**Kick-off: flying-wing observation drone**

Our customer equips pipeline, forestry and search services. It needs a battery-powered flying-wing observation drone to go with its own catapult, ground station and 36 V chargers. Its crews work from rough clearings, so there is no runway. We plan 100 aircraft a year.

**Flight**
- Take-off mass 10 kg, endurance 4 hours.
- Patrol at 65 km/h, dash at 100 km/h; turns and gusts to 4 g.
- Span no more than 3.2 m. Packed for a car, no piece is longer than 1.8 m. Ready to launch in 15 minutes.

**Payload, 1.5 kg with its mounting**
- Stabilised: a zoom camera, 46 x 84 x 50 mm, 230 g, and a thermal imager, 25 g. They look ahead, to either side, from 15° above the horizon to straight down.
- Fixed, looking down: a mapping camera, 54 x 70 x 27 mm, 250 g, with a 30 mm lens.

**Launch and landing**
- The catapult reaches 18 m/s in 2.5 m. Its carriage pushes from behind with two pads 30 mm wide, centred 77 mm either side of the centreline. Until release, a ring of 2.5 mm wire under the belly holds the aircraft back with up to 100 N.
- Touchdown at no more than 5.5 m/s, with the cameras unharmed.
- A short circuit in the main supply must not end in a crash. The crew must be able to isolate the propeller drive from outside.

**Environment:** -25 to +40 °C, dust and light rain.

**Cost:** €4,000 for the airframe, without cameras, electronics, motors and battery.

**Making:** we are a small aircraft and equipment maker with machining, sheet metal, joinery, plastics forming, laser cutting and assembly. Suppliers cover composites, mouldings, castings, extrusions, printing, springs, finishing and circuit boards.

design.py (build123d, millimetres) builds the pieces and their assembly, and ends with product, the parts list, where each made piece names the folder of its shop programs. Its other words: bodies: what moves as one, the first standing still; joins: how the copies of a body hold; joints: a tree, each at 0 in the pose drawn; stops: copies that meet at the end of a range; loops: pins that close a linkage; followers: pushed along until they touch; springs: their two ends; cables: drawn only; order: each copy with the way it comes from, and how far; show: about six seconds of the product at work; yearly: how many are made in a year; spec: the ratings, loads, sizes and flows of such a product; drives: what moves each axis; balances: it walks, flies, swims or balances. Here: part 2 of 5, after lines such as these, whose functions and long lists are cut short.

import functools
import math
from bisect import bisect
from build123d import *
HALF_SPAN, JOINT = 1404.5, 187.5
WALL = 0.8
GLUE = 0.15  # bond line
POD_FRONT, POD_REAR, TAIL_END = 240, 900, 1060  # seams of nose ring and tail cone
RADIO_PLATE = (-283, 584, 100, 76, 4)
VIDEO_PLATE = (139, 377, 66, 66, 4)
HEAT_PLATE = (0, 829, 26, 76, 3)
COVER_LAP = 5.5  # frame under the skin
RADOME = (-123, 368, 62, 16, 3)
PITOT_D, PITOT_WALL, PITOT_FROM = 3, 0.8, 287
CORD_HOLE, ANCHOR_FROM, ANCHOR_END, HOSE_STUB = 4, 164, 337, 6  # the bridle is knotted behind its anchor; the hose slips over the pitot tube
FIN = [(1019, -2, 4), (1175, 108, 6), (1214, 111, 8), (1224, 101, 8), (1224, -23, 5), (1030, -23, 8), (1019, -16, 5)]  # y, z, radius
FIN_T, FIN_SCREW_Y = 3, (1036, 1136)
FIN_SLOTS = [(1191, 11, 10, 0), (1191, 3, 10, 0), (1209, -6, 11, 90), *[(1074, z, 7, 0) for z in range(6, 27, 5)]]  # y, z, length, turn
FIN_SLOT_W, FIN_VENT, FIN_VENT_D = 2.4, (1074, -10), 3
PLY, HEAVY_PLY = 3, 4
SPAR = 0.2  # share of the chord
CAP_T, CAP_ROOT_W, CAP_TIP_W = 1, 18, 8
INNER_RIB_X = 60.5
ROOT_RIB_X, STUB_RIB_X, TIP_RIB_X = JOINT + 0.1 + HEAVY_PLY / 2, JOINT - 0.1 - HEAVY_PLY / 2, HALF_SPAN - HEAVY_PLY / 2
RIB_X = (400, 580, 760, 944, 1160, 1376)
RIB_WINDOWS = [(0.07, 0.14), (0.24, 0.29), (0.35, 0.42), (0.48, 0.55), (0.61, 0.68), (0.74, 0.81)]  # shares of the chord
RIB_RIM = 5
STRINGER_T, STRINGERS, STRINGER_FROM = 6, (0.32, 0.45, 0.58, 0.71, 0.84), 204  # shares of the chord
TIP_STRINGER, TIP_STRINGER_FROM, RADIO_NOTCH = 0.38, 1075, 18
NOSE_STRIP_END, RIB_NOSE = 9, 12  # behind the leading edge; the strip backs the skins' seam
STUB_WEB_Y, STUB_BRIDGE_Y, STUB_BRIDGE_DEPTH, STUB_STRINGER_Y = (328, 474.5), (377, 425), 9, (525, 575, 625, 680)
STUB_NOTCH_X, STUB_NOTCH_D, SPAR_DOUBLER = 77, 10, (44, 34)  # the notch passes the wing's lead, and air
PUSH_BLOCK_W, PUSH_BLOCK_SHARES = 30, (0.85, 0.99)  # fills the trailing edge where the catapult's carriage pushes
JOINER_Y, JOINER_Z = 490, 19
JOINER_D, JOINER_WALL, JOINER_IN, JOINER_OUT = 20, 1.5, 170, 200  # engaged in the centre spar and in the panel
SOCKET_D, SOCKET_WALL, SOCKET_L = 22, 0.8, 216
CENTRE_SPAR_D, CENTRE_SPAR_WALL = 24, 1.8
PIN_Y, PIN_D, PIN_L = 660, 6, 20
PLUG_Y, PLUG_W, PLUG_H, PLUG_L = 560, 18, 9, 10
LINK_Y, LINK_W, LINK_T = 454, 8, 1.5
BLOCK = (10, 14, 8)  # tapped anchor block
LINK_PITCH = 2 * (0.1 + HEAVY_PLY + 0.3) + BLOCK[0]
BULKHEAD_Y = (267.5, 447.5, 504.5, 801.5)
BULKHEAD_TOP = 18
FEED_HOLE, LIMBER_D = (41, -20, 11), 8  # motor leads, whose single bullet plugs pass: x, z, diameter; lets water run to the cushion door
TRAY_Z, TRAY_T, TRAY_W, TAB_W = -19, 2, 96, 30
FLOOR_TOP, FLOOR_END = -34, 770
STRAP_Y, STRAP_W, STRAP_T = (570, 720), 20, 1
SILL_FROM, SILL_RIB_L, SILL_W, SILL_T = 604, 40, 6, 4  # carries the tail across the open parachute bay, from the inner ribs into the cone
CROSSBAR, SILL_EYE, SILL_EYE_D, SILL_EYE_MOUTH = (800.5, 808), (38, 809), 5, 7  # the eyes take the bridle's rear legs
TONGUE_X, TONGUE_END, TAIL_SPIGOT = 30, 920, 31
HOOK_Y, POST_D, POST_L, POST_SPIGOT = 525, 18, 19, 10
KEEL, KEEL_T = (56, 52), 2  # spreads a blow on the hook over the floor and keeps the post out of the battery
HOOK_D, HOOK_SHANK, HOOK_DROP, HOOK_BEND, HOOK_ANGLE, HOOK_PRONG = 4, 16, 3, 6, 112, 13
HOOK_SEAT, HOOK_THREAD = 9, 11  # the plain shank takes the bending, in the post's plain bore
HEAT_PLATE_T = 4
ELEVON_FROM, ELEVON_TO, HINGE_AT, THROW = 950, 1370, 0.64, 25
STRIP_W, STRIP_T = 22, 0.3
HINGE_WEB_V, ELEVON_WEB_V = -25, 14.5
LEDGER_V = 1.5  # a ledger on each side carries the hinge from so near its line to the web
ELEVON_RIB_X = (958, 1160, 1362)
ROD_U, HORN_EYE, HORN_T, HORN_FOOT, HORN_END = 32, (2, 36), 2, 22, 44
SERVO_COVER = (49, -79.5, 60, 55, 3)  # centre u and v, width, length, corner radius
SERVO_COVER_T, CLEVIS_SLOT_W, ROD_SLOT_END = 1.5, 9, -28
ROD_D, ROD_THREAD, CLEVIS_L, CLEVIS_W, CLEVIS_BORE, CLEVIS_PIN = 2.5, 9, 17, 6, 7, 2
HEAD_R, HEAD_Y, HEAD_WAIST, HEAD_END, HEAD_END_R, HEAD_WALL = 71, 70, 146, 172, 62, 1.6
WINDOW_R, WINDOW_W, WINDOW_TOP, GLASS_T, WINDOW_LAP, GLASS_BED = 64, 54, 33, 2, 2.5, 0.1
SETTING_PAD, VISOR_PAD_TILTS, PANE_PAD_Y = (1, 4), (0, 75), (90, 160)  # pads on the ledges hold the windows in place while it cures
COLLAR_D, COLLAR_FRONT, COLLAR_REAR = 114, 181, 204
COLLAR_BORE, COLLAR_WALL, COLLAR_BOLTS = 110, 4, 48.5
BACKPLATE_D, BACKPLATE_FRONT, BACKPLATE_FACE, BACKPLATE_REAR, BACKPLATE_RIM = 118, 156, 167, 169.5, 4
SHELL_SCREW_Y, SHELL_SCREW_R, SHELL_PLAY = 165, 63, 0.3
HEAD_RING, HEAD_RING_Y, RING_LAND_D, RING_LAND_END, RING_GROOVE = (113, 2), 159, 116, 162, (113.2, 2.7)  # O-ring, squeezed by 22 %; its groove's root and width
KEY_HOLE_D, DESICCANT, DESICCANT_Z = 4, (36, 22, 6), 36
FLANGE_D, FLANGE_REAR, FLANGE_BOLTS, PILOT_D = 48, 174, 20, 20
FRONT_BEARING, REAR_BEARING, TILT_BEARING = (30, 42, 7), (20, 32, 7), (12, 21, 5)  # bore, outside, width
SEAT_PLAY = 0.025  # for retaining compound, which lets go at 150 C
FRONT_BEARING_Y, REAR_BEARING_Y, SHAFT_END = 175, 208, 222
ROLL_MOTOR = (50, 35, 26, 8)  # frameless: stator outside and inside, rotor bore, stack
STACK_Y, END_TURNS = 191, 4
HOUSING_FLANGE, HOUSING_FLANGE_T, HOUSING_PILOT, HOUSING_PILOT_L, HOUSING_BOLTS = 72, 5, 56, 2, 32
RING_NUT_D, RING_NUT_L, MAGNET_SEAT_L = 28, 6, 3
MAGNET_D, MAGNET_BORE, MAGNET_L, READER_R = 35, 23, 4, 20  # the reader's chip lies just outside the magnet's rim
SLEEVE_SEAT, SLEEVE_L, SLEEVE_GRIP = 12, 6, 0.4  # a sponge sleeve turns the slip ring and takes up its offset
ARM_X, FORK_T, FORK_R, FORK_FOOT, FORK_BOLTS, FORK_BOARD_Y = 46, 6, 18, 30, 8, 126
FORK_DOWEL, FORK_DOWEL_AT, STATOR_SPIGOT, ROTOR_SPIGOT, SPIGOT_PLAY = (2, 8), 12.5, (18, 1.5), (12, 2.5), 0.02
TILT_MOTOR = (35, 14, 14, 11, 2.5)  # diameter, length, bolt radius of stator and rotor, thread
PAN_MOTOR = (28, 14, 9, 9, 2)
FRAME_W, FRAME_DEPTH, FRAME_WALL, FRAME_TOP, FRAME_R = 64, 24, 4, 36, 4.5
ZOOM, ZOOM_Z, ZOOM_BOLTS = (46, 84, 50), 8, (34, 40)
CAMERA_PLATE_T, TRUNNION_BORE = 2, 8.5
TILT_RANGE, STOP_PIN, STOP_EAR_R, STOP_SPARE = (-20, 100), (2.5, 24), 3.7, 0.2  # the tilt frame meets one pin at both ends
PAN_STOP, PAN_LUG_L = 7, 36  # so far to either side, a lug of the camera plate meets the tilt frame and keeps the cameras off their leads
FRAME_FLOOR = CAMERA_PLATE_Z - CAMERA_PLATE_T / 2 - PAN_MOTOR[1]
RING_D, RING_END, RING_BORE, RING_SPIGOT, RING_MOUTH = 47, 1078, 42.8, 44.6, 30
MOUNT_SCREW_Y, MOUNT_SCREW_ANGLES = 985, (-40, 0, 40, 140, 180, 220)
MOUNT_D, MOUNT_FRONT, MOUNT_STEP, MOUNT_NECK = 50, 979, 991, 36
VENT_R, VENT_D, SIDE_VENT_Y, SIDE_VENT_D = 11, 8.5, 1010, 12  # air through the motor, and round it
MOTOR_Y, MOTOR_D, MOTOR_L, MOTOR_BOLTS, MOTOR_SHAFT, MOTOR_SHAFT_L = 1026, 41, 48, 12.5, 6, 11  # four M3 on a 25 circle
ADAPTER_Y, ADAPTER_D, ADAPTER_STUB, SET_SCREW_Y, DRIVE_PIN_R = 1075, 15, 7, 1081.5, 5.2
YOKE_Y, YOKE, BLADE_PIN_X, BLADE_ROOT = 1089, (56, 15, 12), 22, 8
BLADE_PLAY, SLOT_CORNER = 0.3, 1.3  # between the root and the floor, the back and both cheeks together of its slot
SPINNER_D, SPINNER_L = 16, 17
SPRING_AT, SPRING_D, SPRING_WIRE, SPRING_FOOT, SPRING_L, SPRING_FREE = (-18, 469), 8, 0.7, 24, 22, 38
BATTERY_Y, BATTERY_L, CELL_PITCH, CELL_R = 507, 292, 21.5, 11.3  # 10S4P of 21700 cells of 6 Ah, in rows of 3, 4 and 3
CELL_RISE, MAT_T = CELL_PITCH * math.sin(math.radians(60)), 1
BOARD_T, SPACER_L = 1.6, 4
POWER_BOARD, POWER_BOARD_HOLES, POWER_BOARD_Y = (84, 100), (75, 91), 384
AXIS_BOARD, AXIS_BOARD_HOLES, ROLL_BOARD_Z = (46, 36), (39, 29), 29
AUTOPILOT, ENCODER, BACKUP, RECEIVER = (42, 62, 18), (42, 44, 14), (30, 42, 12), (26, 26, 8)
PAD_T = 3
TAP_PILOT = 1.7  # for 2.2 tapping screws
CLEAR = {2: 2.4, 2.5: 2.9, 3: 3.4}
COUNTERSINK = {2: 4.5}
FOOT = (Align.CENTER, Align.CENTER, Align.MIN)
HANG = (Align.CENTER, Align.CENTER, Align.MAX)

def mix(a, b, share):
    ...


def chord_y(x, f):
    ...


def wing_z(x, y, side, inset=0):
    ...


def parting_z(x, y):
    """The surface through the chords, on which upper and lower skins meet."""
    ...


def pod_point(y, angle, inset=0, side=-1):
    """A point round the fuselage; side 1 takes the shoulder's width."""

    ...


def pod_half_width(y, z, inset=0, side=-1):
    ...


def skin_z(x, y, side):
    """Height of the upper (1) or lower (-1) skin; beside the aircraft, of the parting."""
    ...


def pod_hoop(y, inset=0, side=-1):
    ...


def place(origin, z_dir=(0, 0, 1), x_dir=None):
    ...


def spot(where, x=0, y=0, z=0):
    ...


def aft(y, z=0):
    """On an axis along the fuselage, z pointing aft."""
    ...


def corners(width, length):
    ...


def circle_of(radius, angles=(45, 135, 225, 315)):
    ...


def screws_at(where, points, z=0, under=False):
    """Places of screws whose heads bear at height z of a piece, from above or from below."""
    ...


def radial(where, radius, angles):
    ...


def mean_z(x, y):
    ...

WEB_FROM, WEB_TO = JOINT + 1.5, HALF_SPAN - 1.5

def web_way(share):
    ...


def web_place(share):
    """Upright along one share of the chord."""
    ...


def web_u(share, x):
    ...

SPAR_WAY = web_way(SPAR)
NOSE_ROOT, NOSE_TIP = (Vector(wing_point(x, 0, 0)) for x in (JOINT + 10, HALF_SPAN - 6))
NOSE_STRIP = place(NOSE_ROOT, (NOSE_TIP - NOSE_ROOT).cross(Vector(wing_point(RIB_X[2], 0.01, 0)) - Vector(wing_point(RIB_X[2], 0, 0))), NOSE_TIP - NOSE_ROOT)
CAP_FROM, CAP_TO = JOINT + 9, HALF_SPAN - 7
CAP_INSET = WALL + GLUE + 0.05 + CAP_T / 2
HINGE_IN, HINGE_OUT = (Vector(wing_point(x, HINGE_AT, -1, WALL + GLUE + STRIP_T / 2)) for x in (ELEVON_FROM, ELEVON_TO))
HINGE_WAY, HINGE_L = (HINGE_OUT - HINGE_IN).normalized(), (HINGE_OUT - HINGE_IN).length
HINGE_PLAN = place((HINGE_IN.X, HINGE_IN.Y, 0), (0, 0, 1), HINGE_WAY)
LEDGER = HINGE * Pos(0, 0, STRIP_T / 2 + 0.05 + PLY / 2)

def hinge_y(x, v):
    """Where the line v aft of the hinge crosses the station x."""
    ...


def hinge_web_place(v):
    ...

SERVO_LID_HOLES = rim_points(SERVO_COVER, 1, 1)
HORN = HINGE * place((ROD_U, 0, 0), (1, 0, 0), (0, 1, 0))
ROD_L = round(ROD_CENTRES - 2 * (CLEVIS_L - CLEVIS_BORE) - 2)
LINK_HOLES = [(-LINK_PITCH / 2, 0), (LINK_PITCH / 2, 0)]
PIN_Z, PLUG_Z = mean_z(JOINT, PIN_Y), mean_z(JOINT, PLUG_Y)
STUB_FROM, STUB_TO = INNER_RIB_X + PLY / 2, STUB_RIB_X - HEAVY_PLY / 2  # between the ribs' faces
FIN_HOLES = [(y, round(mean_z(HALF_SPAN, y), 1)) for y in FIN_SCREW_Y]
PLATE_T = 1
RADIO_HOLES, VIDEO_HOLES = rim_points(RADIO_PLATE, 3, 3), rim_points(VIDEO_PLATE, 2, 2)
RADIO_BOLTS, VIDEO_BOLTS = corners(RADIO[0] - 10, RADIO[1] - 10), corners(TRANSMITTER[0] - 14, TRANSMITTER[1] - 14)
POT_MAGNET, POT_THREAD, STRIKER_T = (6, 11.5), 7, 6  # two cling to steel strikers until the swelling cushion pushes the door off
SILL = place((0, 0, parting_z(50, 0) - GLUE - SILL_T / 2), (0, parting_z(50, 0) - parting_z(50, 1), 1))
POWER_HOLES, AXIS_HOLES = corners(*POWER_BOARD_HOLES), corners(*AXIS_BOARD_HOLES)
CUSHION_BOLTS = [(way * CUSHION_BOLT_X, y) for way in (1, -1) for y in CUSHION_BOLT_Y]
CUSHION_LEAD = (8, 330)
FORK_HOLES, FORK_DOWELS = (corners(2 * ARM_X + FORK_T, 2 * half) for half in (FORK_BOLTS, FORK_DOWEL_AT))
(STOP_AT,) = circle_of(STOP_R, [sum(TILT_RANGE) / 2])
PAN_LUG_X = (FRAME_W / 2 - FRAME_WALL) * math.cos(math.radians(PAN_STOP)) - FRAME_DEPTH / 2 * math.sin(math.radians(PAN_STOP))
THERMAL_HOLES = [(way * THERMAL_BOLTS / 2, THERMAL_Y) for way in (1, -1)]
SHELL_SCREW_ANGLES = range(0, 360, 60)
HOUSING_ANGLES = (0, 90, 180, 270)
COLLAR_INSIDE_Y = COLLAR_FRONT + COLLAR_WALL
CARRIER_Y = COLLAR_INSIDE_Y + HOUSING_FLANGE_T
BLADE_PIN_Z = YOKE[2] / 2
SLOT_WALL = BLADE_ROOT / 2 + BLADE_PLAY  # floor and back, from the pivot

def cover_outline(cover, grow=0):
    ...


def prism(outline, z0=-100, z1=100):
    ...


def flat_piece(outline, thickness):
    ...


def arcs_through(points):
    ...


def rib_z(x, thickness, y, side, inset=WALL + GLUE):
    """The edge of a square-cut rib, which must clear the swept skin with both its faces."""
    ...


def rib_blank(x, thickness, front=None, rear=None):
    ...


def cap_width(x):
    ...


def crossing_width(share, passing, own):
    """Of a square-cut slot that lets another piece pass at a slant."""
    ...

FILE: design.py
def rib_outline(x, thickness, windows, holes=(), webs=((SPAR, PLY),), front=None, rear=None):
    """webs: share and thickness of each that the rib crosses."""
    with BuildSketch() as rib:
        add(rib_blank(x, thickness, front, rear))
        for shares in windows:
            a, b = (Vector(chord_y(x, f), mean_z(x, chord_y(x, f))) for f in shares)
            height = min(wing_z(x, p.X, 1) - wing_z(x, p.X, -1) for p in (a, b)) - 2 * (RIB_RIM + WALL)
            if height > 4:
                with Locations((a + b) / 2):
                    RectangleRounded((b - a).length, height, min(height, (b - a).length) / 2 - 1, rotation=math.degrees(math.atan2(b.Y - a.Y, b.X - a.X)), mode=Mode.SUBTRACT)
        for y, z, diameter in holes:
            with Locations((y, z)):
                Circle(diameter / 2, mode=Mode.SUBTRACT)
        for share, web_t in webs:  # halving joints
            with Locations((chord_y(x, share), mean_z(x, chord_y(x, share)))):
                Rectangle(crossing_width(share, web_t, thickness), 40, align=(Align.CENTER, Align.MAX), mode=Mode.SUBTRACT)
        if CAP_FROM < x < CAP_TO:  # notches for the caps
            y, half = chord_y(x, SPAR), crossing_width(SPAR, cap_width(x), thickness) / 2 + 0.05
            for side in (1, -1):
                floor = [(y + way * half, rib_z(x, thickness, y + way * half, side, CAP_INSET + CAP_T / 2 + 0.25)) for way in (-side, side)]
                Polygon(*floor, *[(p, z + 5 * side) for p, z in floor[::-1]], align=None, mode=Mode.SUBTRACT)
        if abs(x - JOINT) < HEAVY_PLY:  # the wing plug
            with Locations((PLUG_Y, PLUG_Z)):
                Rectangle(PLUG_W + 0.2, PLUG_H + 0.2, mode=Mode.SUBTRACT)
    return rib.sketch


JOINT_RIB_WINDOWS, INNER_RIB_WINDOWS = [(0.08, 0.16)], [(0.07, 0.15), (0.17, 0.23), (0.26, 0.42)]  # behind the spar these ribs stay solid, for the incidence pin's load
SHOULDER_Y = range(420, 557, 17)  # where the fuselage's shoulder stands over the wing


def shoulder_z(x, y, inset):
    low, high = 0, 90
    for _ in range(16):
        angle = (low + high) / 2
        low, high = (angle, high) if pod_point(y, angle, inset, 1).X > x else (low, angle)
    return pod_point(y, angle, inset, 1).Z


def make_inner_rib():
    shoulder = [Vector(y, shoulder_z(STUB_FROM, y, WALL + GLUE)) for y in SHOULDER_Y[::-1]]
    with BuildSketch() as rib:
        add(rib_outline(INNER_RIB_X, PLY, INNER_RIB_WINDOWS, [(JOINER_Y, JOINER_Z, CENTRE_SPAR_D + 0.2)], webs=()))
        add(Face(Wire([*arcs_through(shoulder), Edge.make_line(shoulder[-1], shoulder[0])])))
    return flat_piece(rib.sketch, PLY)


def make_stub_rib():
    holes = [(JOINER_Y, JOINER_Z, CENTRE_SPAR_D + 0.2), (PIN_Y, PIN_Z, PIN_D + 0.2)]
    return flat_piece(rib_outline(STUB_RIB_X, HEAVY_PLY, JOINT_RIB_WINDOWS, holes, webs=()), HEAVY_PLY)


def make_root_rib():
    holes = [(JOINER_Y, JOINER_Z, SOCKET_D + 0.2), (PIN_Y, PIN_Z, PIN_D + 0.2)]
    return flat_piece(rib_outline(ROOT_RIB_X, HEAVY_PLY, JOINT_RIB_WINDOWS, holes), HEAVY_PLY)


def make_rib(number):
    x = RIB_X[number - 1]
    windows, holes, stringers, rear = RIB_WINDOWS, [], STRINGERS if x < RIB_X[3] else [], None
    if x < JOINT + SOCKET_L:
        windows, holes = RIB_WINDOWS[1:], [(JOINER_Y, JOINER_Z, SOCKET_D + 0.2)]
    if ELEVON_FROM < x < ELEVON_TO:
        windows, stringers, rear = RIB_WINDOWS[:2], [TIP_STRINGER], hinge_y(x - PLY / 2, HINGE_WEB_V - PLY / 2 - GLUE)
    webs = [(SPAR, PLY), *[(share, STRINGER_T) for share in stringers]]
    return flat_piece(rib_outline(x, PLY, windows, holes, webs, chord_y(x, 0) + RIB_NOSE, rear), PLY)


def make_tip_rib():
    return flat_piece(rib_outline(TIP_RIB_X, HEAVY_PLY, [(0.33, 0.58)], [(y, z, CLEAR[3]) for y, z in FIN_HOLES]), HEAVY_PLY)


def make_elevon_rib(number):
    x = ELEVON_RIB_X[number - 1]
    return flat_piece(rib_blank(x, PLY, front=hinge_y(x + PLY / 2, ELEVON_WEB_V + PLY / 2 + GLUE)), PLY)


def web_corners(where, u0, u1, inset, thickness=PLY):
    """The four corners of an upright web between the skins."""

    def edge(u, side):
        return u, side * min(side * wing_z(*tuple(spot(where, u, 0, way * thickness / 2))[:2], side, inset) for way in (1, -1))

    return edge(u0, -1), edge(u1, -1), edge(u1, 1), edge(u0, 1)


def web_outline(share, thickness, x0, x1, inset, ribs):
    """ribs: x and thickness of each that the web crosses."""
    way, crossing = web_way(share), (JOINER_Y - chord_y(WEB_FROM, share)) / web_way(share).Y
    with BuildSketch() as web:
        Polygon(*web_corners(web_place(share), web_u(share, x0), web_u(share, x1), inset, thickness), align=None)
        for x, rib_t in ribs:  # halving joints
            with Locations((web_u(share, x), mean_z(x, chord_y(x, share)) - 0.1)):
                Rectangle(crossing_width(share, rib_t, thickness), 40, align=(Align.CENTER, Align.MIN), mode=Mode.SUBTRACT)
        if crossing > web_u(share, x0):  # the socket passes at a slant
            with Locations((crossing, JOINER_Z)):
                RectangleRounded((SOCKET_D + thickness) / way.Y + 2, SOCKET_D + 0.2, SOCKET_D / 2, mode=Mode.SUBTRACT)
    return web.sketch


def make_spar_web():
    ribs = [(ROOT_RIB_X, HEAVY_PLY), *[(x, PLY) for x in RIB_X], (TIP_RIB_X, HEAVY_PLY)]
    return flat_piece(web_outline(SPAR, PLY, WEB_FROM, WEB_TO, CAP_INSET + CAP_T / 2 + 0.1, ribs), PLY)


def make_stringer(number, notched=False):
    share, (x, y, width, _, _) = STRINGERS[number - 1], RADIO_PLATE
    with BuildSketch() as stringer:
        add(web_outline(share, STRINGER_T, STRINGER_FROM, RIB_X[3] - PLY, WALL + 0.1, [(x, PLY) for x in RIB_X[:3]]))
        if notched:  # bridges the radio, its frame and its leads
            with Locations((web_u(share, -x), wing_z(x, y, -1))):
                RectangleRounded((width + 2 * COVER_LAP + STRINGER_T) / web_way(share).X, 2 * RADIO_NOTCH, 3, mode=Mode.SUBTRACT)
    return flat_piece(stringer.sketch, STRINGER_T)


def make_tip_stringer():
    return flat_piece(web_outline(TIP_STRINGER, STRINGER_T, TIP_STRINGER_FROM, RIB_X[5] - PLY, WALL + 0.1, [(RIB_X[4], PLY)]), STRINGER_T)


def stub_piece(y, thickness, x0=STUB_FROM, x1=STUB_TO, depth=None):
    """Spanwise between the stub's skins, or so deep under the upper one; it butts on what lies at x0 and x1."""
    spots = [mix(x0 + 0.05, x1 - 0.05, k / 4) for k in range(5)]
    upper, lower = ([Vector(x, side * min(side * wing_z(x, y + way * thickness / 2, side, WALL + GLUE) for way in (1, -1))) for x in spots] for side in (1, -1))
    lower = [point - Vector(0, depth) for point in upper] if depth else lower
    with BuildSketch() as outline:
        add(Face(Wire([*arcs_through(lower), Edge.make_line(lower[-1], upper[-1]), *arcs_through(upper[::-1]), Edge.make_line(upper[0], lower[0])])))
        with Locations((STUB_NOTCH_X, wing_z(STUB_NOTCH_X, y, -1, WALL + 1))):
            Circle(STUB_NOTCH_D / 2, mode=Mode.SUBTRACT)
    return flat_piece(outline.sketch, thickness)


def make_bridle_web():
    return stub_piece(STUB_WEB_Y[0], PLY, x1=ANCHOR_FROM)


def make_stub_web():
    return stub_piece(STUB_WEB_Y[1], PLY, STUB_FROM + HEAVY_PLY, STUB_TO - HEAVY_PLY)


def make_stub_bridge(number):
    return stub_piece(STUB_BRIDGE_Y[number - 1], PLY, depth=STUB_BRIDGE_DEPTH)


def make_stub_stringer(number):
    y = STUB_STRINGER_Y[number - 1]
    return stub_piece(y, STRINGER_T, STUB_FROM + (PUSH_BLOCK_W + 0.1) * (y > chord_y(STUB_FROM, PUSH_BLOCK_SHARES[0])))


def make_nose_strip():
    def front(u):
        """As far forward as both corners of the square edge clear the skins."""
        low, high = 0, NOSE_STRIP_END
        for _ in range(12):
            v = (low + high) / 2
            edge = [(spot(NOSE_STRIP, u, v, side * PLY / 2), side) for side in (1, -1)]
            low, high = (low, v) if all(side * (wing_z(p.X, p.Y, side, WALL + 0.1) - p.Z) > 0 for p, side in edge) else (v, high)
        return u, high

    length = round((NOSE_TIP - NOSE_ROOT).length) - 4
    with BuildSketch() as strip:
        Polygon(*[front(length * k / 6) for k in range(7)], (length, NOSE_STRIP_END), (0, NOSE_STRIP_END), align=None)
    return flat_piece(strip.sketch, PLY)


def make_spar_cap():
    length = round((CAP_TO - CAP_FROM) / SPAR_WAY.X)
    with BuildSketch() as cap:
        Polygon((0, -CAP_ROOT_W / 2), (length, -CAP_TIP_W / 2), (length, CAP_TIP_W / 2), (0, CAP_ROOT_W / 2), align=None)
    return flat_piece(cap.sketch, CAP_T)


def hinge_u(x, v):
    way = Plane(HINGE_PLAN).x_dir
    return (x - HINGE_IN.X + v * way.Y) / way.X


def make_hinge_web():
    u0, u1 = hinge_u(RIB_X[3] + PLY / 2 + 0.8, HINGE_WEB_V), hinge_u(RIB_X[5] - PLY / 2 - 0.8, HINGE_WEB_V)
    with BuildSketch() as web:
        Polygon(*web_corners(hinge_web_place(HINGE_WEB_V), u0, u1, WALL + GLUE), align=None)
    return flat_piece(web.sketch, PLY)


ELEVON_WEB_FROM, STRIP_L = ROD_U + HORN_T / 2 + 0.4, round(HINGE_L) - 16


def make_elevon_web():
    with BuildSketch() as web:
        Polygon(*web_corners(hinge_web_place(ELEVON_WEB_V), ELEVON_WEB_FROM, hinge_u(ELEVON_TO - 5, ELEVON_WEB_V), WALL + GLUE), align=None)
    return flat_piece(web.sketch, PLY)


def ledger(web_v, start):
    """It lies on the hinge strip and butts on the web."""
    way, end = math.copysign(1, web_v), (HINGE_L + STRIP_L) / 2
    lean = max(way * spot(HINGE_PLAN.inverse() * LEDGER, z=side * PLY / 2).Y for side in (1, -1))
    with BuildSketch() as outline:
        with Locations((start, way * LEDGER_V)):
            Rectangle(end - start, abs(web_v) - PLY / 2 - lean - LEDGER_V - 0.05, align=(Align.MIN, Align.MIN if way > 0 else Align.MAX))
    return flat_piece(outline.sketch, PLY)


def make_hinge_ledger():
    return ledger(HINGE_WEB_V, (HINGE_L - STRIP_L) / 2)


def make_elevon_ledger():
    return ledger(ELEVON_WEB_V, ELEVON_WEB_FROM)


def make_hinge_strip():
    with BuildSketch() as strip:
        with Locations((HINGE_L / 2, 0)):
            Rectangle(STRIP_L, STRIP_W)
    return flat_piece(strip.sketch, STRIP_T)


def make_horn():
    def skin(v, side):
        w = 0
        for _ in range(3):
            point = spot(HORN, v, w)
            w += wing_z(point.X, point.Y, side, WALL + GLUE + 0.05) - point.Z
        return v, w

    (v, w), heel = HORN_EYE, STRIP_W / 2 + 1
    with BuildSketch() as horn:
        Polygon(skin(heel, -1), skin(HORN_END, -1), skin(HORN_END, 1), skin(HORN_FOOT, 1), (HORN_FOOT, skin(HORN_FOOT, 1)[1] + 2), (v + 2, w + 2.5), (v - 3, w), (v - 1, 10), align=None)
        with Locations(HORN_EYE):
            Circle(3.5)
            Circle(CLEVIS_PIN / 2 + 0.05, mode=Mode.SUBTRACT)
    return flat_piece(horn.sketch, HORN_T)


def make_servo_cover():
    u, _, width, length, radius = SERVO_COVER
    with BuildSketch() as cover:
        RectangleRounded(width, length, radius)
        with Locations((ROD_U - u, 5)):
            RectangleRounded(CLEVIS_SLOT_W, length, 2, mode=Mode.SUBTRACT)
        with Locations(*SERVO_LID_HOLES):
            Circle(CLEAR[2] / 2, mode=Mode.SUBTRACT)
    return flat_piece(cover.sketch, SERVO_COVER_T)


def make_doubler():
    with BuildSketch() as doubler:
        RectangleRounded(30, 13, 3)
        Circle(PIN_D / 2 + 0.1, mode=Mode.SUBTRACT)
    return flat_piece(doubler.sketch, HEAVY_PLY)


def make_spar_doubler():
    with BuildSketch() as doubler:
        RectangleRounded(*SPAR_DOUBLER, 6)
        Circle(CENTRE_SPAR_D / 2 + 0.1, mode=Mode.SUBTRACT)
    return flat_piece(doubler.sketch, HEAVY_PLY)


def make_wing_link():
    with BuildSketch() as link:
        SlotCenterToCenter(LINK_PITCH, LINK_W)
        with Locations(*LINK_HOLES):
            Circle(CLEAR[3] / 2, mode=Mode.SUBTRACT)
    return flat_piece(link.sketch, LINK_T)


def make_fin():
    with BuildSketch() as fin:
        Polygon(*[(y, z) for y, z, _ in FIN], align=None)
        for y, z, radius in FIN:
            fillet(fin.vertices().sort_by_distance((y, z))[0], radius)
        with Locations(*FIN_HOLES):
            Circle(CLEAR[3] / 2, mode=Mode.SUBTRACT)
        with Locations(FIN_VENT):  # opens the wing's inside to the air
            Circle(FIN_VENT_D / 2, mode=Mode.SUBTRACT)
        for y, z, length, turn in FIN_SLOTS:
            with Locations((y, z)):
                SlotOverall(length, FIN_SLOT_W, rotation=turn, mode=Mode.SUBTRACT)
    return flat_piece(fin.sketch, FIN_T)


def bulkhead_blank(y):
    """The fuselage's inside at the narrower face of a bulkhead."""
    rim = pod_hoop(y + PLY / 2, WALL + GLUE).edge()
    return Face(Wire(arcs_through([Vector(p.X, p.Z) for p in (rim @ (k / 36) for k in range(37))])))


def make_front_bulkhead():
    with BuildSketch() as bulkhead:
        add(bulkhead_blank(BULKHEAD_Y[0]))
        with Locations((0, 16)):
            RectangleRounded(84, 50, 20, mode=Mode.SUBTRACT)
        with Locations((19, -35), (-19, -35)):
            Circle(8, mode=Mode.SUBTRACT)
        with Locations((0, TRAY_Z)):
            Rectangle(TAB_W + 0.2, TRAY_T + 0.2, mode=Mode.SUBTRACT)
    return flat_piece(bulkhead.sketch, PLY)


def make_spar_bulkhead(number):
    """Ahead of the centre spar (1) it carries the tray, behind it (2) the battery floor."""
    slot_z, slot_h = (TRAY_Z, TRAY_T) if number == 1 else (FLOOR_TOP - PLY / 2, PLY)
    with BuildSketch() as bulkhead:
        add(bulkhead_blank(BULKHEAD_Y[number]))
        with Locations((0, BULKHEAD_TOP)):
            Rectangle(200, 100, align=(Align.CENTER, Align.MIN), mode=Mode.SUBTRACT)
            Rectangle(2 * (INNER_RIB_X - GLUE) - PLY, 10, align=(Align.CENTER, Align.MAX))
        with Locations((0, -3)):
            RectangleRounded(90 if number == 1 else 56, 20, 8, mode=Mode.SUBTRACT)
        if number == 2:
            with Locations(*[(way * FEED_HOLE[0], FEED_HOLE[1]) for way in (1, -1)]):
                Circle(FEED_HOLE[2] / 2, mode=Mode.SUBTRACT)
            with Locations((0, skin_z(0, BULKHEAD_Y[number], -1) + WALL)):
                Circle(LIMBER_D / 2, mode=Mode.SUBTRACT)
        with Locations((0, slot_z)):
            Rectangle(TAB_W + 0.2, slot_h + 0.2, mode=Mode.SUBTRACT)
    return flat_piece(bulkhead.sketch, PLY)


def make_rear_bulkhead():
    y = BULKHEAD_Y[3]
    with BuildSketch() as bulkhead:
        add(bulkhead_blank(y))
        with Locations((0, parting_z(50, y + PLY / 2) - SILL_T - GLUE - 0.05)):  # carries the sill
            Rectangle(200, 100, align=(Align.CENTER, Align.MIN), mode=Mode.SUBTRACT)
        with Locations((0, -20)):
            RectangleRounded(44, 14, 6, mode=Mode.SUBTRACT)
        with Locations(*[(way * (FEED_HOLE[0] + 5), FEED_HOLE[1]) for way in (1, -1)]):
            SlotCenterToCenter(10, FEED_HOLE[2], mode=Mode.SUBTRACT)
        with Locations((0, skin_z(0, y, -1))):  # bridges the heat plate
            Rectangle(HEAT_PLATE[2] + 2, 2 * HEAT_PLATE_T + 2, mode=Mode.SUBTRACT)
    return flat_piece(bulkhead.sketch, PLY)


def make_tray():
    front, rear = BULKHEAD_Y[:2]
    with BuildSketch() as tray:
        with Locations((0, (front + rear) / 2)):
            Rectangle(TRAY_W, rear - front - PLY - 0.2)
            Rectangle(TAB_W, rear - front + PLY)
        with Locations((0, POWER_BOARD_Y)):
            with Locations(*POWER_HOLES):
                Circle(CLEAR[3] / 2, mode=Mode.SUBTRACT)
            RectangleRounded(40, 56, 8, mode=Mode.SUBTRACT)
        with Locations(*CUSHION_BOLTS):
            Circle(CLEAR[3] / 2, mode=Mode.SUBTRACT)
        with Locations(CUSHION_LEAD):  # the blower's plug passes
            SlotOverall(14, 10, mode=Mode.SUBTRACT)
    return flat_piece(tray.sketch, TRAY_T)


def make_floor():
    front = BULKHEAD_Y[2] + PLY / 2 + 0.1
    spots = [mix(front, FLOOR_END, k / 4) for k in range(5)]
    edge = [(pod_half_width(y, FLOOR_TOP - PLY, WALL + GLUE + 0.1), y) for y in spots]
    with BuildSketch() as floor:
        with BuildLine():
            for way in (1, -1):
                add(arcs_through([Vector(way * x, y) for x, y in edge]))
            for x, y in (edge[0], edge[-1]):
                Line((-x, y), (x, y))
        make_face()
        with Locations((0, front)):
            Rectangle(TAB_W, 2 * (PLY + 0.1))
        with Locations(*[(way * (CELL_PITCH + 20), y) for way in (1, -1) for y in STRAP_Y]):
            RectangleRounded(40, STRAP_W + 4, 1.5, mode=Mode.SUBTRACT)
        with Locations((0, sum(STRAP_Y) / 2)):
            SlotOverall(100, 36, rotation=90, mode=Mode.SUBTRACT)
        with Locations((0, HOOK_Y)):
            Circle(POST_SPIGOT / 2 + 0.1, mode=Mode.SUBTRACT)
    return flat_piece(floor.sketch, PLY)


def make_keel_plate():
    with BuildSketch() as plate:
        with Locations((0, BULKHEAD_Y[2] + PLY / 2 + 0.1)):
            RectangleRounded(*KEEL, 4, align=(Align.CENTER, Align.MIN))
        with Locations((0, HOOK_Y)):
            Circle(POST_SPIGOT / 2 + 0.1, mode=Mode.SUBTRACT)
    return flat_piece(plate.sketch, KEEL_T)


def on_sill(x, y):
    """A point of the plan, in the sill's sloping plane."""
    return Vector(x, y / Plane(SILL).y_dir.Y)


SILL_EYES = [on_sill(way * SILL_EYE[0], SILL_EYE[1]) for way in (1, -1)]


def sill_outline():
    def wall(y, inset=0):
        return on_sill(min(pod_half_width(y, parting_z(50, y) - depth, WALL + GLUE) for depth in (GLUE, GLUE + SILL_T)) - inset, y)

    (x, y), (bar_front, bar_rear) = SILL_EYE, CROSSBAR
    rib, rib_end, end = INNER_RIB_X - PLY / 2 - GLUE, SILL_FROM + SILL_RIB_L, POD_REAR - 0.7
    outside = [wall(mix(rib_end + 10, end, k / 8)) for k in range(9)]
    inside = [wall(mix(rib_end + 10, bar_front, k / 4), SILL_W) for k in range(5)]
    tongue = [(TONGUE_X + SILL_W, end), (TONGUE_X + SILL_W, TONGUE_END - 1), (TONGUE_X + SILL_W - 1, TONGUE_END), (TONGUE_X + 1, TONGUE_END), (TONGUE_X, TONGUE_END - 1), (TONGUE_X, end - 4)]
    bar = [(x + 4, y + 13), (x - 7, y + 5), (x - 11, bar_rear), (0, bar_rear), (0, bar_front)]
    with BuildSketch() as sill:
        with BuildLine():
            add(arcs_through(outside) + arcs_through(inside))
            Polyline(outside[-1], *[on_sill(*point) for point in tongue + bar], inside[-1])
            Polyline(inside[0], on_sill(rib - SILL_W, SILL_FROM), on_sill(rib, SILL_FROM), on_sill(rib, rib_end), outside[0])
        make_face()
        mirror(about=Plane.YZ)
    return sill.sketch


def make_sill():
    with BuildPart() as sill:
        add(flat_piece(sill_outline(), SILL_T))
        with Locations(*[Pos(eye) * Rot(turn, 0, 0) * Pos(0, 0, SILL_T / 2) for eye in SILL_EYES for turn in (0, 180)]):
            CounterSinkHole(SILL_EYE_D / 2, SILL_EYE_MOUTH / 2, SILL_T, counter_sink_angle=90)
    return sill.part

def make_grey_plate(cover, holes, bolts):
    with BuildSketch() as plate:
        RectangleRounded(*cover[2:])
        with Locations(*holes, *bolts):
            Circle(CLEAR[2] / 2, mode=Mode.SUBTRACT)
    return flat_piece(plate.sketch, PLATE_T)


def make_radio_plate():
    return make_grey_plate(RADIO_PLATE, RADIO_HOLES, RADIO_BOLTS)


def make_video_plate():
    return make_grey_plate(VIDEO_PLATE, VIDEO_HOLES, VIDEO_BOLTS)


def make_heat_plate():
    return flat_piece(cover_outline((0, 0, *HEAT_PLATE[2:])), HEAT_PLATE_T)


def make_radome():
    return flat_piece(cover_outline((0, 0, *RADOME[2:])), 1.5)


def make_autopilot_pad():
    return flat_piece(cover_outline((0, 0, *AUTOPILOT[:2], 4)), PAD_T)


def make_battery_mat():
    return flat_piece(cover_outline((0, BATTERY_L / 2, 2 * CELL_PITCH + 5, BATTERY_L, 4)), MAT_T)


def make_camera_plate():
    with BuildSketch() as outline:
        with Locations((0, -6)):
            RectangleRounded(ZOOM[0] - 2, 64, 4)
        RectangleRounded(PAN_LUG_X, PAN_LUG_L, 2, align=(Align.MIN, Align.CENTER))
        with Locations(*corners(*ZOOM_BOLTS)):
            Circle(CLEAR[2] / 2, mode=Mode.SUBTRACT)
    with BuildPart() as plate:
        add(flat_piece(outline.sketch, CAMERA_PLATE_T))
        with Locations(*[(x, y, CAMERA_PLATE_T / 2) for x, y in circle_of(PAN_MOTOR[3]) + THERMAL_HOLES]):
            CounterSinkHole(CLEAR[2] / 2, COUNTERSINK[2] / 2, counter_sink_angle=90)
    return plate.part


def bare_board(size, holes, hole_d):
    with BuildPart() as board:
        with BuildSketch():
            RectangleRounded(*size, 2)
            with Locations(*holes):
                Circle(hole_d / 2, mode=Mode.SUBTRACT)
        extrude(amount=BOARD_T)
    return board.part


def make_power_board():
    return bare_board(POWER_BOARD, POWER_HOLES, 3.2)


def make_axis_board():
    return bare_board(AXIS_BOARD, AXIS_HOLES, 2.2)


def make_sensor_board():
    return bare_board(AXIS_BOARD, AXIS_HOLES, 2.2)


# ================================================================ tube and wire
def tube(diameter, wall, length):
    with BuildPart() as piece:
        with BuildSketch():
            Circle(diameter / 2)
            Circle(diameter / 2 - wall, mode=Mode.SUBTRACT)
        extrude(amount=length)
    return piece.part


CENTRE_SPAR_L, JOINER_L, PITOT_L = 2 * (JOINT - 0.5), JOINER_IN + JOINER_OUT, ANCHOR_END + HOSE_STUB - PITOT_FROM


def make_centre_spar():
    return tube(CENTRE_SPAR_D, CENTRE_SPAR_WALL, CENTRE_SPAR_L)


def make_joiner_socket():
    return tube(SOCKET_D, SOCKET_WALL, SOCKET_L)


def make_joiner():
    return tube(JOINER_D, JOINER_WALL, JOINER_L)


def make_pitot_tube():
    return tube(PITOT_D, PITOT_WALL, PITOT_L)


def make_hatch_spring():
    return tube(SPRING_D, SPRING_WIRE, SPRING_L)


def make_pushrod():
    with BuildPart() as rod:
        Cylinder(ROD_D / 2, ROD_L, align=FOOT)
    return rod.part


def make_launch_hook():
    with BuildPart() as hook:
        with BuildLine(Plane.YZ):
            Line((0, HOOK_SHANK), (0, -HOOK_DROP))
            CenterArc((-HOOK_BEND, -HOOK_DROP), HOOK_BEND, 0, -HOOK_ANGLE)
            PolarLine((-HOOK_BEND + HOOK_BEND * math.cos(math.radians(HOOK_ANGLE)), -HOOK_DROP - HOOK_BEND * math.sin(math.radians(HOOK_ANGLE))), HOOK_PRONG, -90 - HOOK_ANGLE)
        with BuildSketch(Plane.XY.offset(HOOK_SHANK)):
            Circle(HOOK_D / 2)
        sweep()
    return hook.part


# ================================================================ turned pieces: profiles are (diameter, z) from z = 0 up
def stepped(steps, inside=False, start=0, edge=0.3):
    """A profile through (diameter, z where it ends); every outside corner gets a lead-in chamfer."""
    way, points = (1 if inside else -1), []
    for k, (d, end) in enumerate(steps):
        before, after = (steps[i][0] if 0 <= i < len(steps) else way * 1000 for i in (k - 1, k + 1))
        points += [(d + 2 * way * edge, start), (d, start + edge)] if way * (before - d) > 2 * edge else [(d, start)]
        points += [(d, end - edge), (d + 2 * way * edge, end)] if way * (after - d) > 2 * edge else [(d, end)]
        start = end
    return points


def from_y(y0, steps):
    return [(d, y - y0) for d, y in steps]


def turned(outside, inside=None):
    inside = inside or [(0, outside[0][1]), (0, outside[-1][1])]
    with BuildPart() as piece:
        with BuildSketch(Plane.XZ):
            Polygon(*[(d / 2, z) for d, z in outside + inside[::-1]], align=None)
        revolve(axis=Axis.Z)
    return piece.part


def bored(blank, holes):
    """The blank less its holes: (place of the mouth with z pointing out, diameter, depth)."""
    with BuildPart() as piece:
        add(blank)
        for where, diameter, depth in holes:
            with Locations(where):
                Cylinder(diameter / 2, depth, align=HANG, mode=Mode.SUBTRACT)
    return piece.part


def axial(points, z, diameter, depth, under=False):
    return [(where, diameter, depth) for where in screws_at(Location(), points, z, under)]


FRONT_SEAT_END, REAR_SEAT_END = FRONT_BEARING_Y + FRONT_BEARING[2], REAR_BEARING_Y + REAR_BEARING[2]
STACK_END = STACK_Y + ROLL_MOTOR[3]

COLLAR_OUTSIDE = stepped(from_y(FRONT_BEARING_Y, [(FLANGE_D, COLLAR_FRONT), (COLLAR_D, COLLAR_REAR)]), edge=0.5)
COLLAR_INSIDE = stepped(from_y(FRONT_BEARING_Y, [(FRONT_BEARING[1] + SEAT_PLAY, FRONT_SEAT_END), (FRONT_BEARING[1] - 3, COLLAR_INSIDE_Y - HOUSING_PILOT_L), (HOUSING_PILOT, COLLAR_INSIDE_Y), (COLLAR_BORE, COLLAR_REAR)]), inside=True, edge=0.2)
COLLAR_HOLES = axial(circle_of(COLLAR_BOLTS) + circle_of(HOUSING_BOLTS, HOUSING_ANGLES), COLLAR_FRONT - FRONT_BEARING_Y, CLEAR[3], COLLAR_WALL, under=True)

HOUSING_Y, HOUSING_D = COLLAR_INSIDE_Y - HOUSING_PILOT_L + 0.1, ROLL_MOTOR[0] + 4
HOUSING_OUTSIDE = stepped(from_y(HOUSING_Y, [(HOUSING_PILOT - 0.05, COLLAR_INSIDE_Y), (HOUSING_FLANGE, CARRIER_Y), (HOUSING_D, REAR_BEARING_Y), (REAR_BEARING[1] + 6, REAR_SEAT_END)]), edge=0.2)
HOUSING_INSIDE = stepped(from_y(HOUSING_Y, [(ROLL_MOTOR[0] + 0.05, STACK_END), (ROLL_MOTOR[0] - 1.6, REAR_BEARING_Y - 2), (REAR_BEARING[1] - 3, REAR_BEARING_Y), (REAR_BEARING[1] + SEAT_PLAY, REAR_SEAT_END)]), inside=True)
ROLL_LEAD_Y = STACK_END + END_TURNS - 0.5
HOUSING_THREADS = axial(circle_of(HOUSING_BOLTS, HOUSING_ANGLES), COLLAR_INSIDE_Y - HOUSING_Y, 3, HOUSING_FLANGE_T, under=True) + axial(circle_of(HOUSING_BOLTS), CARRIER_Y - HOUSING_Y, 3, HOUSING_FLANGE_T)
HOUSING_LEAD_HOLE = [(where, 6.8, 3.5) for where in radial(Pos(0, 0, ROLL_LEAD_Y - HOUSING_Y), HOUSING_D / 2, [270])]  # the motor's leads pass; their contacts then go into the plug

SHAFT_Y, ROTOR_Y, ROTOR_END = BACKPLATE_FACE + 0.5, STACK_Y - 2, STACK_END + 2
SHAFT_OUTSIDE = stepped(from_y(SHAFT_Y, [
    (PILOT_D - 0.05, BACKPLATE_REAR), (FLANGE_D, FLANGE_REAR), (FRONT_BEARING[0] + 3, FRONT_BEARING_Y), (FRONT_BEARING[0] - SEAT_PLAY, FRONT_SEAT_END), (FRONT_BEARING[0] - 1.5, ROTOR_Y),
    (ROLL_MOTOR[2] - 0.03, ROTOR_END), (REAR_BEARING[0] + 3, REAR_BEARING_Y - 0.5), (REAR_BEARING[0], SHAFT_END)]))
SHAFT_L, SHAFT_BORE, SHAFT_BORE_L = SHAFT_END - SHAFT_Y, 14, 34
SHAFT_INSIDE = [(SHAFT_BORE + 0.6, 0), (SHAFT_BORE, 0.3), (SHAFT_BORE, SHAFT_BORE_L), (SLEEVE_SEAT, SHAFT_BORE_L), (SLEEVE_SEAT, SHAFT_L - 0.3), (SLEEVE_SEAT + 0.6, SHAFT_L)]
SHAFT_THREADS = axial(circle_of(FLANGE_BOLTS), BACKPLATE_REAR - SHAFT_Y, 3, FLANGE_REAR - BACKPLATE_REAR, under=True)
SHAFT_THREAD_FROM, SHAFT_PITCH = REAR_SEAT_END - 0.5 - SHAFT_Y, 1

RING_NUT_OUTSIDE = stepped([(MAGNET_BORE + 0.6, 1), (RING_NUT_D, RING_NUT_L - MAGNET_SEAT_L), (MAGNET_BORE - 0.05, RING_NUT_L)], edge=0.2)
RING_NUT_INSIDE = stepped([(REAR_BEARING[0], RING_NUT_L)], inside=True, edge=0.1)

BACKPLATE_OUTSIDE = stepped(from_y(BACKPLATE_FRONT, [(RING_LAND_D, RING_LAND_END), (BACKPLATE_D, BACKPLATE_REAR)]), edge=0.4)
RING_GROOVE_Z = HEAD_RING_Y - RING_GROOVE[1] / 2 - BACKPLATE_FRONT
BACKPLATE_INSIDE = stepped(from_y(BACKPLATE_FRONT, [(BACKPLATE_D - 2 * BACKPLATE_RIM, BACKPLATE_FACE), (PILOT_D, BACKPLATE_REAR)]), inside=True)
BACKPLATE_L, BACKPLATE_T = BACKPLATE_REAR - BACKPLATE_FRONT, BACKPLATE_REAR - BACKPLATE_FACE
BACKPLATE_HOLES = axial(circle_of(FLANGE_BOLTS), BACKPLATE_L, CLEAR[3], BACKPLATE_T) + axial(FORK_HOLES, BACKPLATE_L, CLEAR[2.5], BACKPLATE_T)
BACKPLATE_DOWEL_HOLES = axial(FORK_DOWELS, BACKPLATE_L, FORK_DOWEL[0] + SPIGOT_PLAY, BACKPLATE_T)
KEY_AT = circle_of(COLLAR_BOLTS, [45])  # with its vent plug pulled and rolled to each collar screw in turn, it lets the head come off whole
KEY_HOLE = axial(KEY_AT, BACKPLATE_L, KEY_HOLE_D, BACKPLATE_T)
BACKPLATE_THREADS = [(where, 2.5, BACKPLATE_RIM + 0.5) for where in radial(Pos(0, 0, SHELL_SCREW_Y - BACKPLATE_FRONT), BACKPLATE_D / 2, SHELL_SCREW_ANGLES)]

TRUNNION_L = ARM_X + FORK_T - (FRAME_W / 2 - FRAME_WALL)
TRUNNION_OUTSIDE = stepped([(TILT_BEARING[0] - SEAT_PLAY, TRUNNION_L), (TILT_BEARING[0] + 2.5, TRUNNION_L + 1.5)])
TRUNNION_INSIDE = stepped([(TRUNNION_BORE, TRUNNION_L + 1.5)], inside=True)

MOUNT_L, MOUNT_EYE = MOTOR_Y - MOUNT_FRONT, 10
MOUNT_OUTSIDE = stepped(from_y(MOUNT_FRONT, [(MOUNT_D, MOUNT_STEP), (MOUNT_NECK, MOTOR_Y)]), edge=0.5)
MOUNT_INSIDE = stepped(from_y(MOUNT_FRONT, [(MOUNT_D - 9, MOUNT_STEP - 2.5), (MOUNT_NECK - 4, MOTOR_Y)]), inside=True)[:-2] + [(MOUNT_NECK - 4, MOUNT_L - 3), (MOUNT_EYE, MOUNT_L - 3), (MOUNT_EYE, MOUNT_L)]
MOUNT_VENTS = circle_of(VENT_R, HOUSING_ANGLES)
SIDE_VENTS = [(where, SIDE_VENT_D, 4) for where in radial(Pos(0, 0, SIDE_VENT_Y - MOUNT_FRONT), MOUNT_NECK / 2, HOUSING_ANGLES)]
MOUNT_HOLES = axial(circle_of(MOTOR_BOLTS), MOUNT_L, CLEAR[3], 3) + axial(MOUNT_VENTS, MOUNT_L, VENT_D, 3) + SIDE_VENTS
MOUNT_THREADS = [(where, 3, 5) for where in radial(Pos(0, 0, MOUNT_SCREW_Y - MOUNT_FRONT), MOUNT_D / 2, MOUNT_SCREW_ANGLES)]

RING_Y = TAIL_END - 6
RING_OUTSIDE = stepped(from_y(RING_Y, [(RING_SPIGOT, TAIL_END), (RING_D, RING_END)]), edge=0.2)[:-2] + [(RING_D, RING_END - RING_Y - 1.5), (RING_D - 3, RING_END - RING_Y)]
RING_INSIDE = stepped(from_y(RING_Y, [(RING_BORE, RING_END - 2.5), (RING_MOUTH, RING_END)]), inside=True, edge=0.2)

ADAPTER_L, ADAPTER_BORE_L = YOKE_Y - ADAPTER_Y, MOTOR_Y + MOTOR_L + MOTOR_SHAFT_L + 1 - ADAPTER_Y
ADAPTER_OUTSIDE = stepped([(ADAPTER_D, ADAPTER_L), (6, ADAPTER_L + YOKE[2] + ADAPTER_STUB)], edge=0.5)
ADAPTER_INSIDE = [(MOTOR_SHAFT + 0.02, 0), (MOTOR_SHAFT + 0.02, ADAPTER_BORE_L), (0, ADAPTER_BORE_L), (0, ADAPTER_OUTSIDE[-1][1])]
SET_SCREW = radial(Pos(0, 0, SET_SCREW_Y - ADAPTER_Y), ADAPTER_D / 2, [180])[0]
ADAPTER_THREAD = [(SET_SCREW, 3, ADAPTER_D / 2 - 1.5)]
ADAPTER_PIN_HOLE = axial([(DRIVE_PIN_R, 0)], ADAPTER_L, 2.02, 3.5)

SPINNER_OUTSIDE = [(SPINNER_D - 0.6, 0), (SPINNER_D, 0.3), (SPINNER_D, 4)]
SPINNER_TIP_D, SPINNER_NOSE_R, SPINNER_BORE_L = 5, 20, ADAPTER_STUB + 3
TOMMY_HOLE = [(radial(Pos(0, 0, SPINNER_L - 4), SPINNER_D / 2, [90])[0], 2.5, SPINNER_D)]

POST_TOP = POST_L + KEEL_T + PLY - 0.5
POST_OUTSIDE = [(POST_D - 3, 0), (POST_D, 1), *stepped([(POST_D, POST_L), (POST_SPIGOT, POST_TOP)])[2:]]
POST_INSIDE = [(HOOK_D + 0.1, 0), (HOOK_D + 0.1, HOOK_SEAT), (HOOK_D, HOOK_SEAT), (HOOK_D, POST_TOP)]
STUD_OUTSIDE = [(10, 0), (10, 2.5), (7, 4)]


def make_collar():
    return bored(turned(COLLAR_OUTSIDE, COLLAR_INSIDE), COLLAR_HOLES)


def make_roll_housing():
    return bored(turned(HOUSING_OUTSIDE, HOUSING_INSIDE), HOUSING_THREADS + HOUSING_LEAD_HOLE)


def make_roll_shaft():
    return bored(turned(SHAFT_OUTSIDE, SHAFT_INSIDE), SHAFT_THREADS)


RING_NUT_FLATS = RING_NUT_D - 2


def make_ring_nut():
    with BuildPart() as nut:
        add(turned(RING_NUT_OUTSIDE, RING_NUT_INSIDE))
        Box(RING_NUT_FLATS, 2 * RING_NUT_D, 2 * RING_NUT_L + 2, mode=Mode.INTERSECT)  # spanner flats
    return nut.part


def make_backplate():
    with BuildPart() as plate:
        add(turned(BACKPLATE_OUTSIDE, BACKPLATE_INSIDE))
        with BuildSketch(Plane.XZ):  # the O-ring's groove
            with Locations((RING_GROOVE[0] / 2, RING_GROOVE_Z)):
                Rectangle(BACKPLATE_RIM, RING_GROOVE[1], align=(Align.MIN, Align.MIN))
        revolve(axis=Axis.Z, mode=Mode.SUBTRACT)
    return bored(plate.part, BACKPLATE_HOLES + BACKPLATE_DOWEL_HOLES + KEY_HOLE + BACKPLATE_THREADS)


def make_trunnion():
    return turned(TRUNNION_OUTSIDE, TRUNNION_INSIDE)


def make_motor_mount():
    return bored(turned(MOUNT_OUTSIDE, MOUNT_INSIDE), MOUNT_HOLES + MOUNT_THREADS)


def make_motor_ring():
    return turned(RING_OUTSIDE, RING_INSIDE)


def make_propeller_adapter():
    return bored(turned(ADAPTER_OUTSIDE, ADAPTER_INSIDE), ADAPTER_THREAD + ADAPTER_PIN_HOLE)


def make_spinner():
    foot = [(d / 2, z) for d, z in SPINNER_OUTSIDE]
    with BuildPart() as spinner:
        with BuildSketch(Plane.XZ):
            with BuildLine():
                Polyline((SPINNER_TIP_D / 2, SPINNER_L), (0, SPINNER_L), (0, SPINNER_BORE_L), (3, SPINNER_BORE_L), (3, 0), *foot)
                RadiusArc(foot[-1], (SPINNER_TIP_D / 2, SPINNER_L), -SPINNER_NOSE_R)
            make_face()
        revolve(axis=Axis.Z)
    return bored(spinner.part, TOMMY_HOLE)


def make_hook_post():
    return turned(POST_OUTSIDE, POST_INSIDE)


def make_fin_stud():
    return turned(STUD_OUTSIDE)


# ================================================================ sawn and milled pieces
def make_anchor_block():
    with BuildPart() as block:
        Box(*BLOCK, align=HANG)
        Hole(1.5)
    return block.part


def make_striker():
    with BuildPart() as striker:
        Box(*BLOCK[:2], STRIKER_T, align=HANG)
    return striker.part


FORK_L = BACKPLATE_FACE - HEAD_Y
FORK_BOARD_HOLES = [(FORK_BOARD_Y - HEAD_Y + x, y) for x, y in AXIS_HOLES]
FORK_END_THREADS = [(place((FORK_L, way * FORK_BOLTS, FORK_T / 2), (1, 0, 0)), 2.5, 8) for way in (1, -1)]
FORK_DOWEL_HOLES = [(place((FORK_L, way * FORK_DOWEL_AT, FORK_T / 2), (1, 0, 0)), FORK_DOWEL[0] + SPIGOT_PLAY, FORK_DOWEL[1] - BACKPLATE_T + 0.5) for way in (1, -1)]
FORK_SEAT_D, FORK_LIP_D = TILT_BEARING[1] + SEAT_PLAY, STATOR_SPIGOT[0] + SPIGOT_PLAY  # bored in line; the lip takes the tilt motor's spigot
STOP_HOLE_D = STOP_PIN[0] + 0.02


def fork_outline():
    shoulder = FORK_L - 15
    with BuildSketch() as outline:
        with BuildLine():
            Polyline((0, -FORK_R), (shoulder, -FORK_R), (shoulder + 5, -FORK_FOOT / 2), (FORK_L, -FORK_FOOT / 2), (FORK_L, FORK_FOOT / 2), (shoulder + 5, FORK_FOOT / 2), (shoulder, FORK_R), (0, FORK_R))
            ThreePointArc((0, FORK_R), (-FORK_R, 0), (0, -FORK_R))
        make_face()
        with Locations(STOP_AT):
            Circle(STOP_EAR_R)
        fillet([v for v in outline.vertices() if abs(v.X - shoulder - 5) < 0.01 or abs(v.Y - FORK_R) < 0.01 and 0.01 < v.X < shoulder - 0.01], 5)
    return outline.sketch


def fork_window():
    return cover_outline((FORK_L / 2 + 1, 0, 60, 20, 8))


def make_fork_arm():
    with BuildPart() as arm:
        extrude(fork_outline(), FORK_T, dir=(0, 0, 1))
        add(prism(fork_window()), mode=Mode.SUBTRACT)
        with Locations((0, 0, FORK_T)):
            CounterBoreHole(FORK_LIP_D / 2, FORK_SEAT_D / 2, TILT_BEARING[2])
            with Locations(*circle_of(TILT_MOTOR[2])):
                Hole(CLEAR[2.5] / 2)
            with Locations(*FORK_BOARD_HOLES):
                Hole(1)
            with Locations(STOP_AT):
                Hole(STOP_HOLE_D / 2)
    return bored(arm.part, FORK_END_THREADS + FORK_DOWEL_HOLES)


def frame_outline(grow):
    """The tilt frame lies flat: its y is the aircraft's z."""
    return cover_outline((0, (FRAME_TOP + FRAME_FLOOR) / 2, FRAME_W - 2 * FRAME_WALL, FRAME_TOP - FRAME_FLOOR, FRAME_R), grow)


FRAME_MOTOR_HOLES = axial(circle_of(TILT_MOTOR[3]), FRAME_W / 2, CLEAR[2.5], FRAME_WALL + 0.5)
FRAME_IDLE_HOLES = axial(circle_of(TILT_MOTOR[3]), FRAME_W / 2, 5, FRAME_WALL + 0.5)  # the driver passes through these
FRAME_PAN_HOLES = axial(circle_of(PAN_MOTOR[2]), FRAME_WALL - FRAME_FLOOR, CLEAR[2], FRAME_WALL + 0.5) + axial([(0, 0)], FRAME_WALL - FRAME_FLOOR, 8, FRAME_WALL + 0.5)
FRAME_HOLES = [(turn * where, d, depth) for turn, holes in ((Rot(0, 90, 0), FRAME_MOTOR_HOLES), (Rot(0, -90, 0), FRAME_IDLE_HOLES), (Rot(90, 0, 0), FRAME_PAN_HOLES)) for where, d, depth in holes]
FRAME_SEAT = [(Rot(0, -90, 0) * Pos(0, 0, FRAME_W / 2), ROTOR_SPIGOT[0] + SPIGOT_PLAY, FRAME_W)]  # reamed through both walls, for the trunnion and the rotor's spigot


def make_tilt_frame():
    with BuildPart() as frame:
        add(flat_piece(frame_outline(FRAME_WALL), FRAME_DEPTH))
        add(prism(frame_outline(0)), mode=Mode.SUBTRACT)
    return bored(frame.part, FRAME_HOLES + FRAME_SEAT)


YOKE_FLOOR = BLADE_PIN_Z - SLOT_WALL
YOKE_PIVOTS = [(place((way * BLADE_PIN_X, YOKE[1] / 2, BLADE_PIN_Z), (0, 1, 0)), 3.1, YOKE[1]) for way in (1, -1)]
YOKE_BORE, YOKE_PIN_D = 6.1, 2.1


def yoke_outline():
    return cover_outline((0, 0, *YOKE[:2], 2))


def yoke_slot(way):
    return cover_outline((way * (BLADE_PIN_X - SLOT_WALL + 8), 0, 16, BLADE_ROOT + BLADE_PLAY, SLOT_CORNER))


def make_yoke():
    with BuildPart() as yoke:
        extrude(yoke_outline(), YOKE[2])
        for way in (1, -1):  # the outer edges of each slot's floor and back end the blade's swing
            add(prism(yoke_slot(way), YOKE_FLOOR), mode=Mode.SUBTRACT)
        with Locations((0, 0, YOKE[2])):
            Hole(YOKE_BORE / 2)
            with Locations((DRIVE_PIN_R, 0)):
                Hole(YOKE_PIN_D / 2)
    return bored(yoke.part, YOKE_PIVOTS)


# ================================================================ printed pieces, in the aircraft's frame
def pilots(screws, start=0, depth=7):
    return [(where * Pos(0, 0, -start), TAP_PILOT, depth) for where in screws]


def insert_holes(faces, diameter=4, depth=6):
    return [(where * Pos(0, 0, 1), diameter, depth + 1) for where in faces]


def window_body(radius, grow=0, y0=-10, y1=HEAD_END + 1):
    """What lies within radius of the tilt axis, or above the flat that runs aft from it, behind the window's outline."""
    with BuildPart() as body:
        with BuildSketch(Plane.YZ):
            with Locations(((HEAD_Y + 200) / 2, 0)):
                SlotCenterToCenter(200 - HEAD_Y, 2 * radius)
        extrude(amount=WINDOW_W, both=True)
        add(window_prism(grow, y0, y1), mode=Mode.INTERSECT)
    return body.part


def window_prism(grow, y0, y1):
    with BuildPart() as body:
        with BuildSketch(Plane.XZ.offset(-y0)):
            with Locations((0, WINDOW_TOP - 100)):
                SlotOverall(200 + 2 * grow, WINDOW_W + 2 * grow, rotation=90)
        extrude(amount=y0 - y1)
    return body.part


def head_body(inset):
    radius = HEAD_R - inset
    with BuildPart() as body:
        with BuildSketch():
            with BuildLine():
                RadiusArc((0, HEAD_Y - radius), (radius, HEAD_Y), -radius)
                Line((radius, HEAD_Y), (radius, HEAD_WAIST))
                TangentArc((radius, HEAD_WAIST), (HEAD_END_R - inset, HEAD_END), tangent=(0, 1))
                Polyline((HEAD_END_R - inset, HEAD_END), (0, HEAD_END), (0, HEAD_Y - radius))
            make_face()
        revolve(axis=Axis.Y)
    return body.part


SHELL_SCREWS = radial(aft(SHELL_SCREW_Y), SHELL_SCREW_R, SHELL_SCREW_ANGLES)
PAD_X = (WINDOW_W + SETTING_PAD[0]) / 2 - WINDOW_LAP
VISOR_PADS = [Pos(way * PAD_X, HEAD_Y, 0) * Rot(tilt - 90, 0, 0) * Pos(0, 0, GLASS_T + GLASS_BED - WINDOW_R) for way in (1, -1) for tilt in VISOR_PAD_TILTS]
PANE_PADS = [Pos(way * PAD_X, y, -WINDOW_R) for way in (1, -1) for y in PANE_PAD_Y]
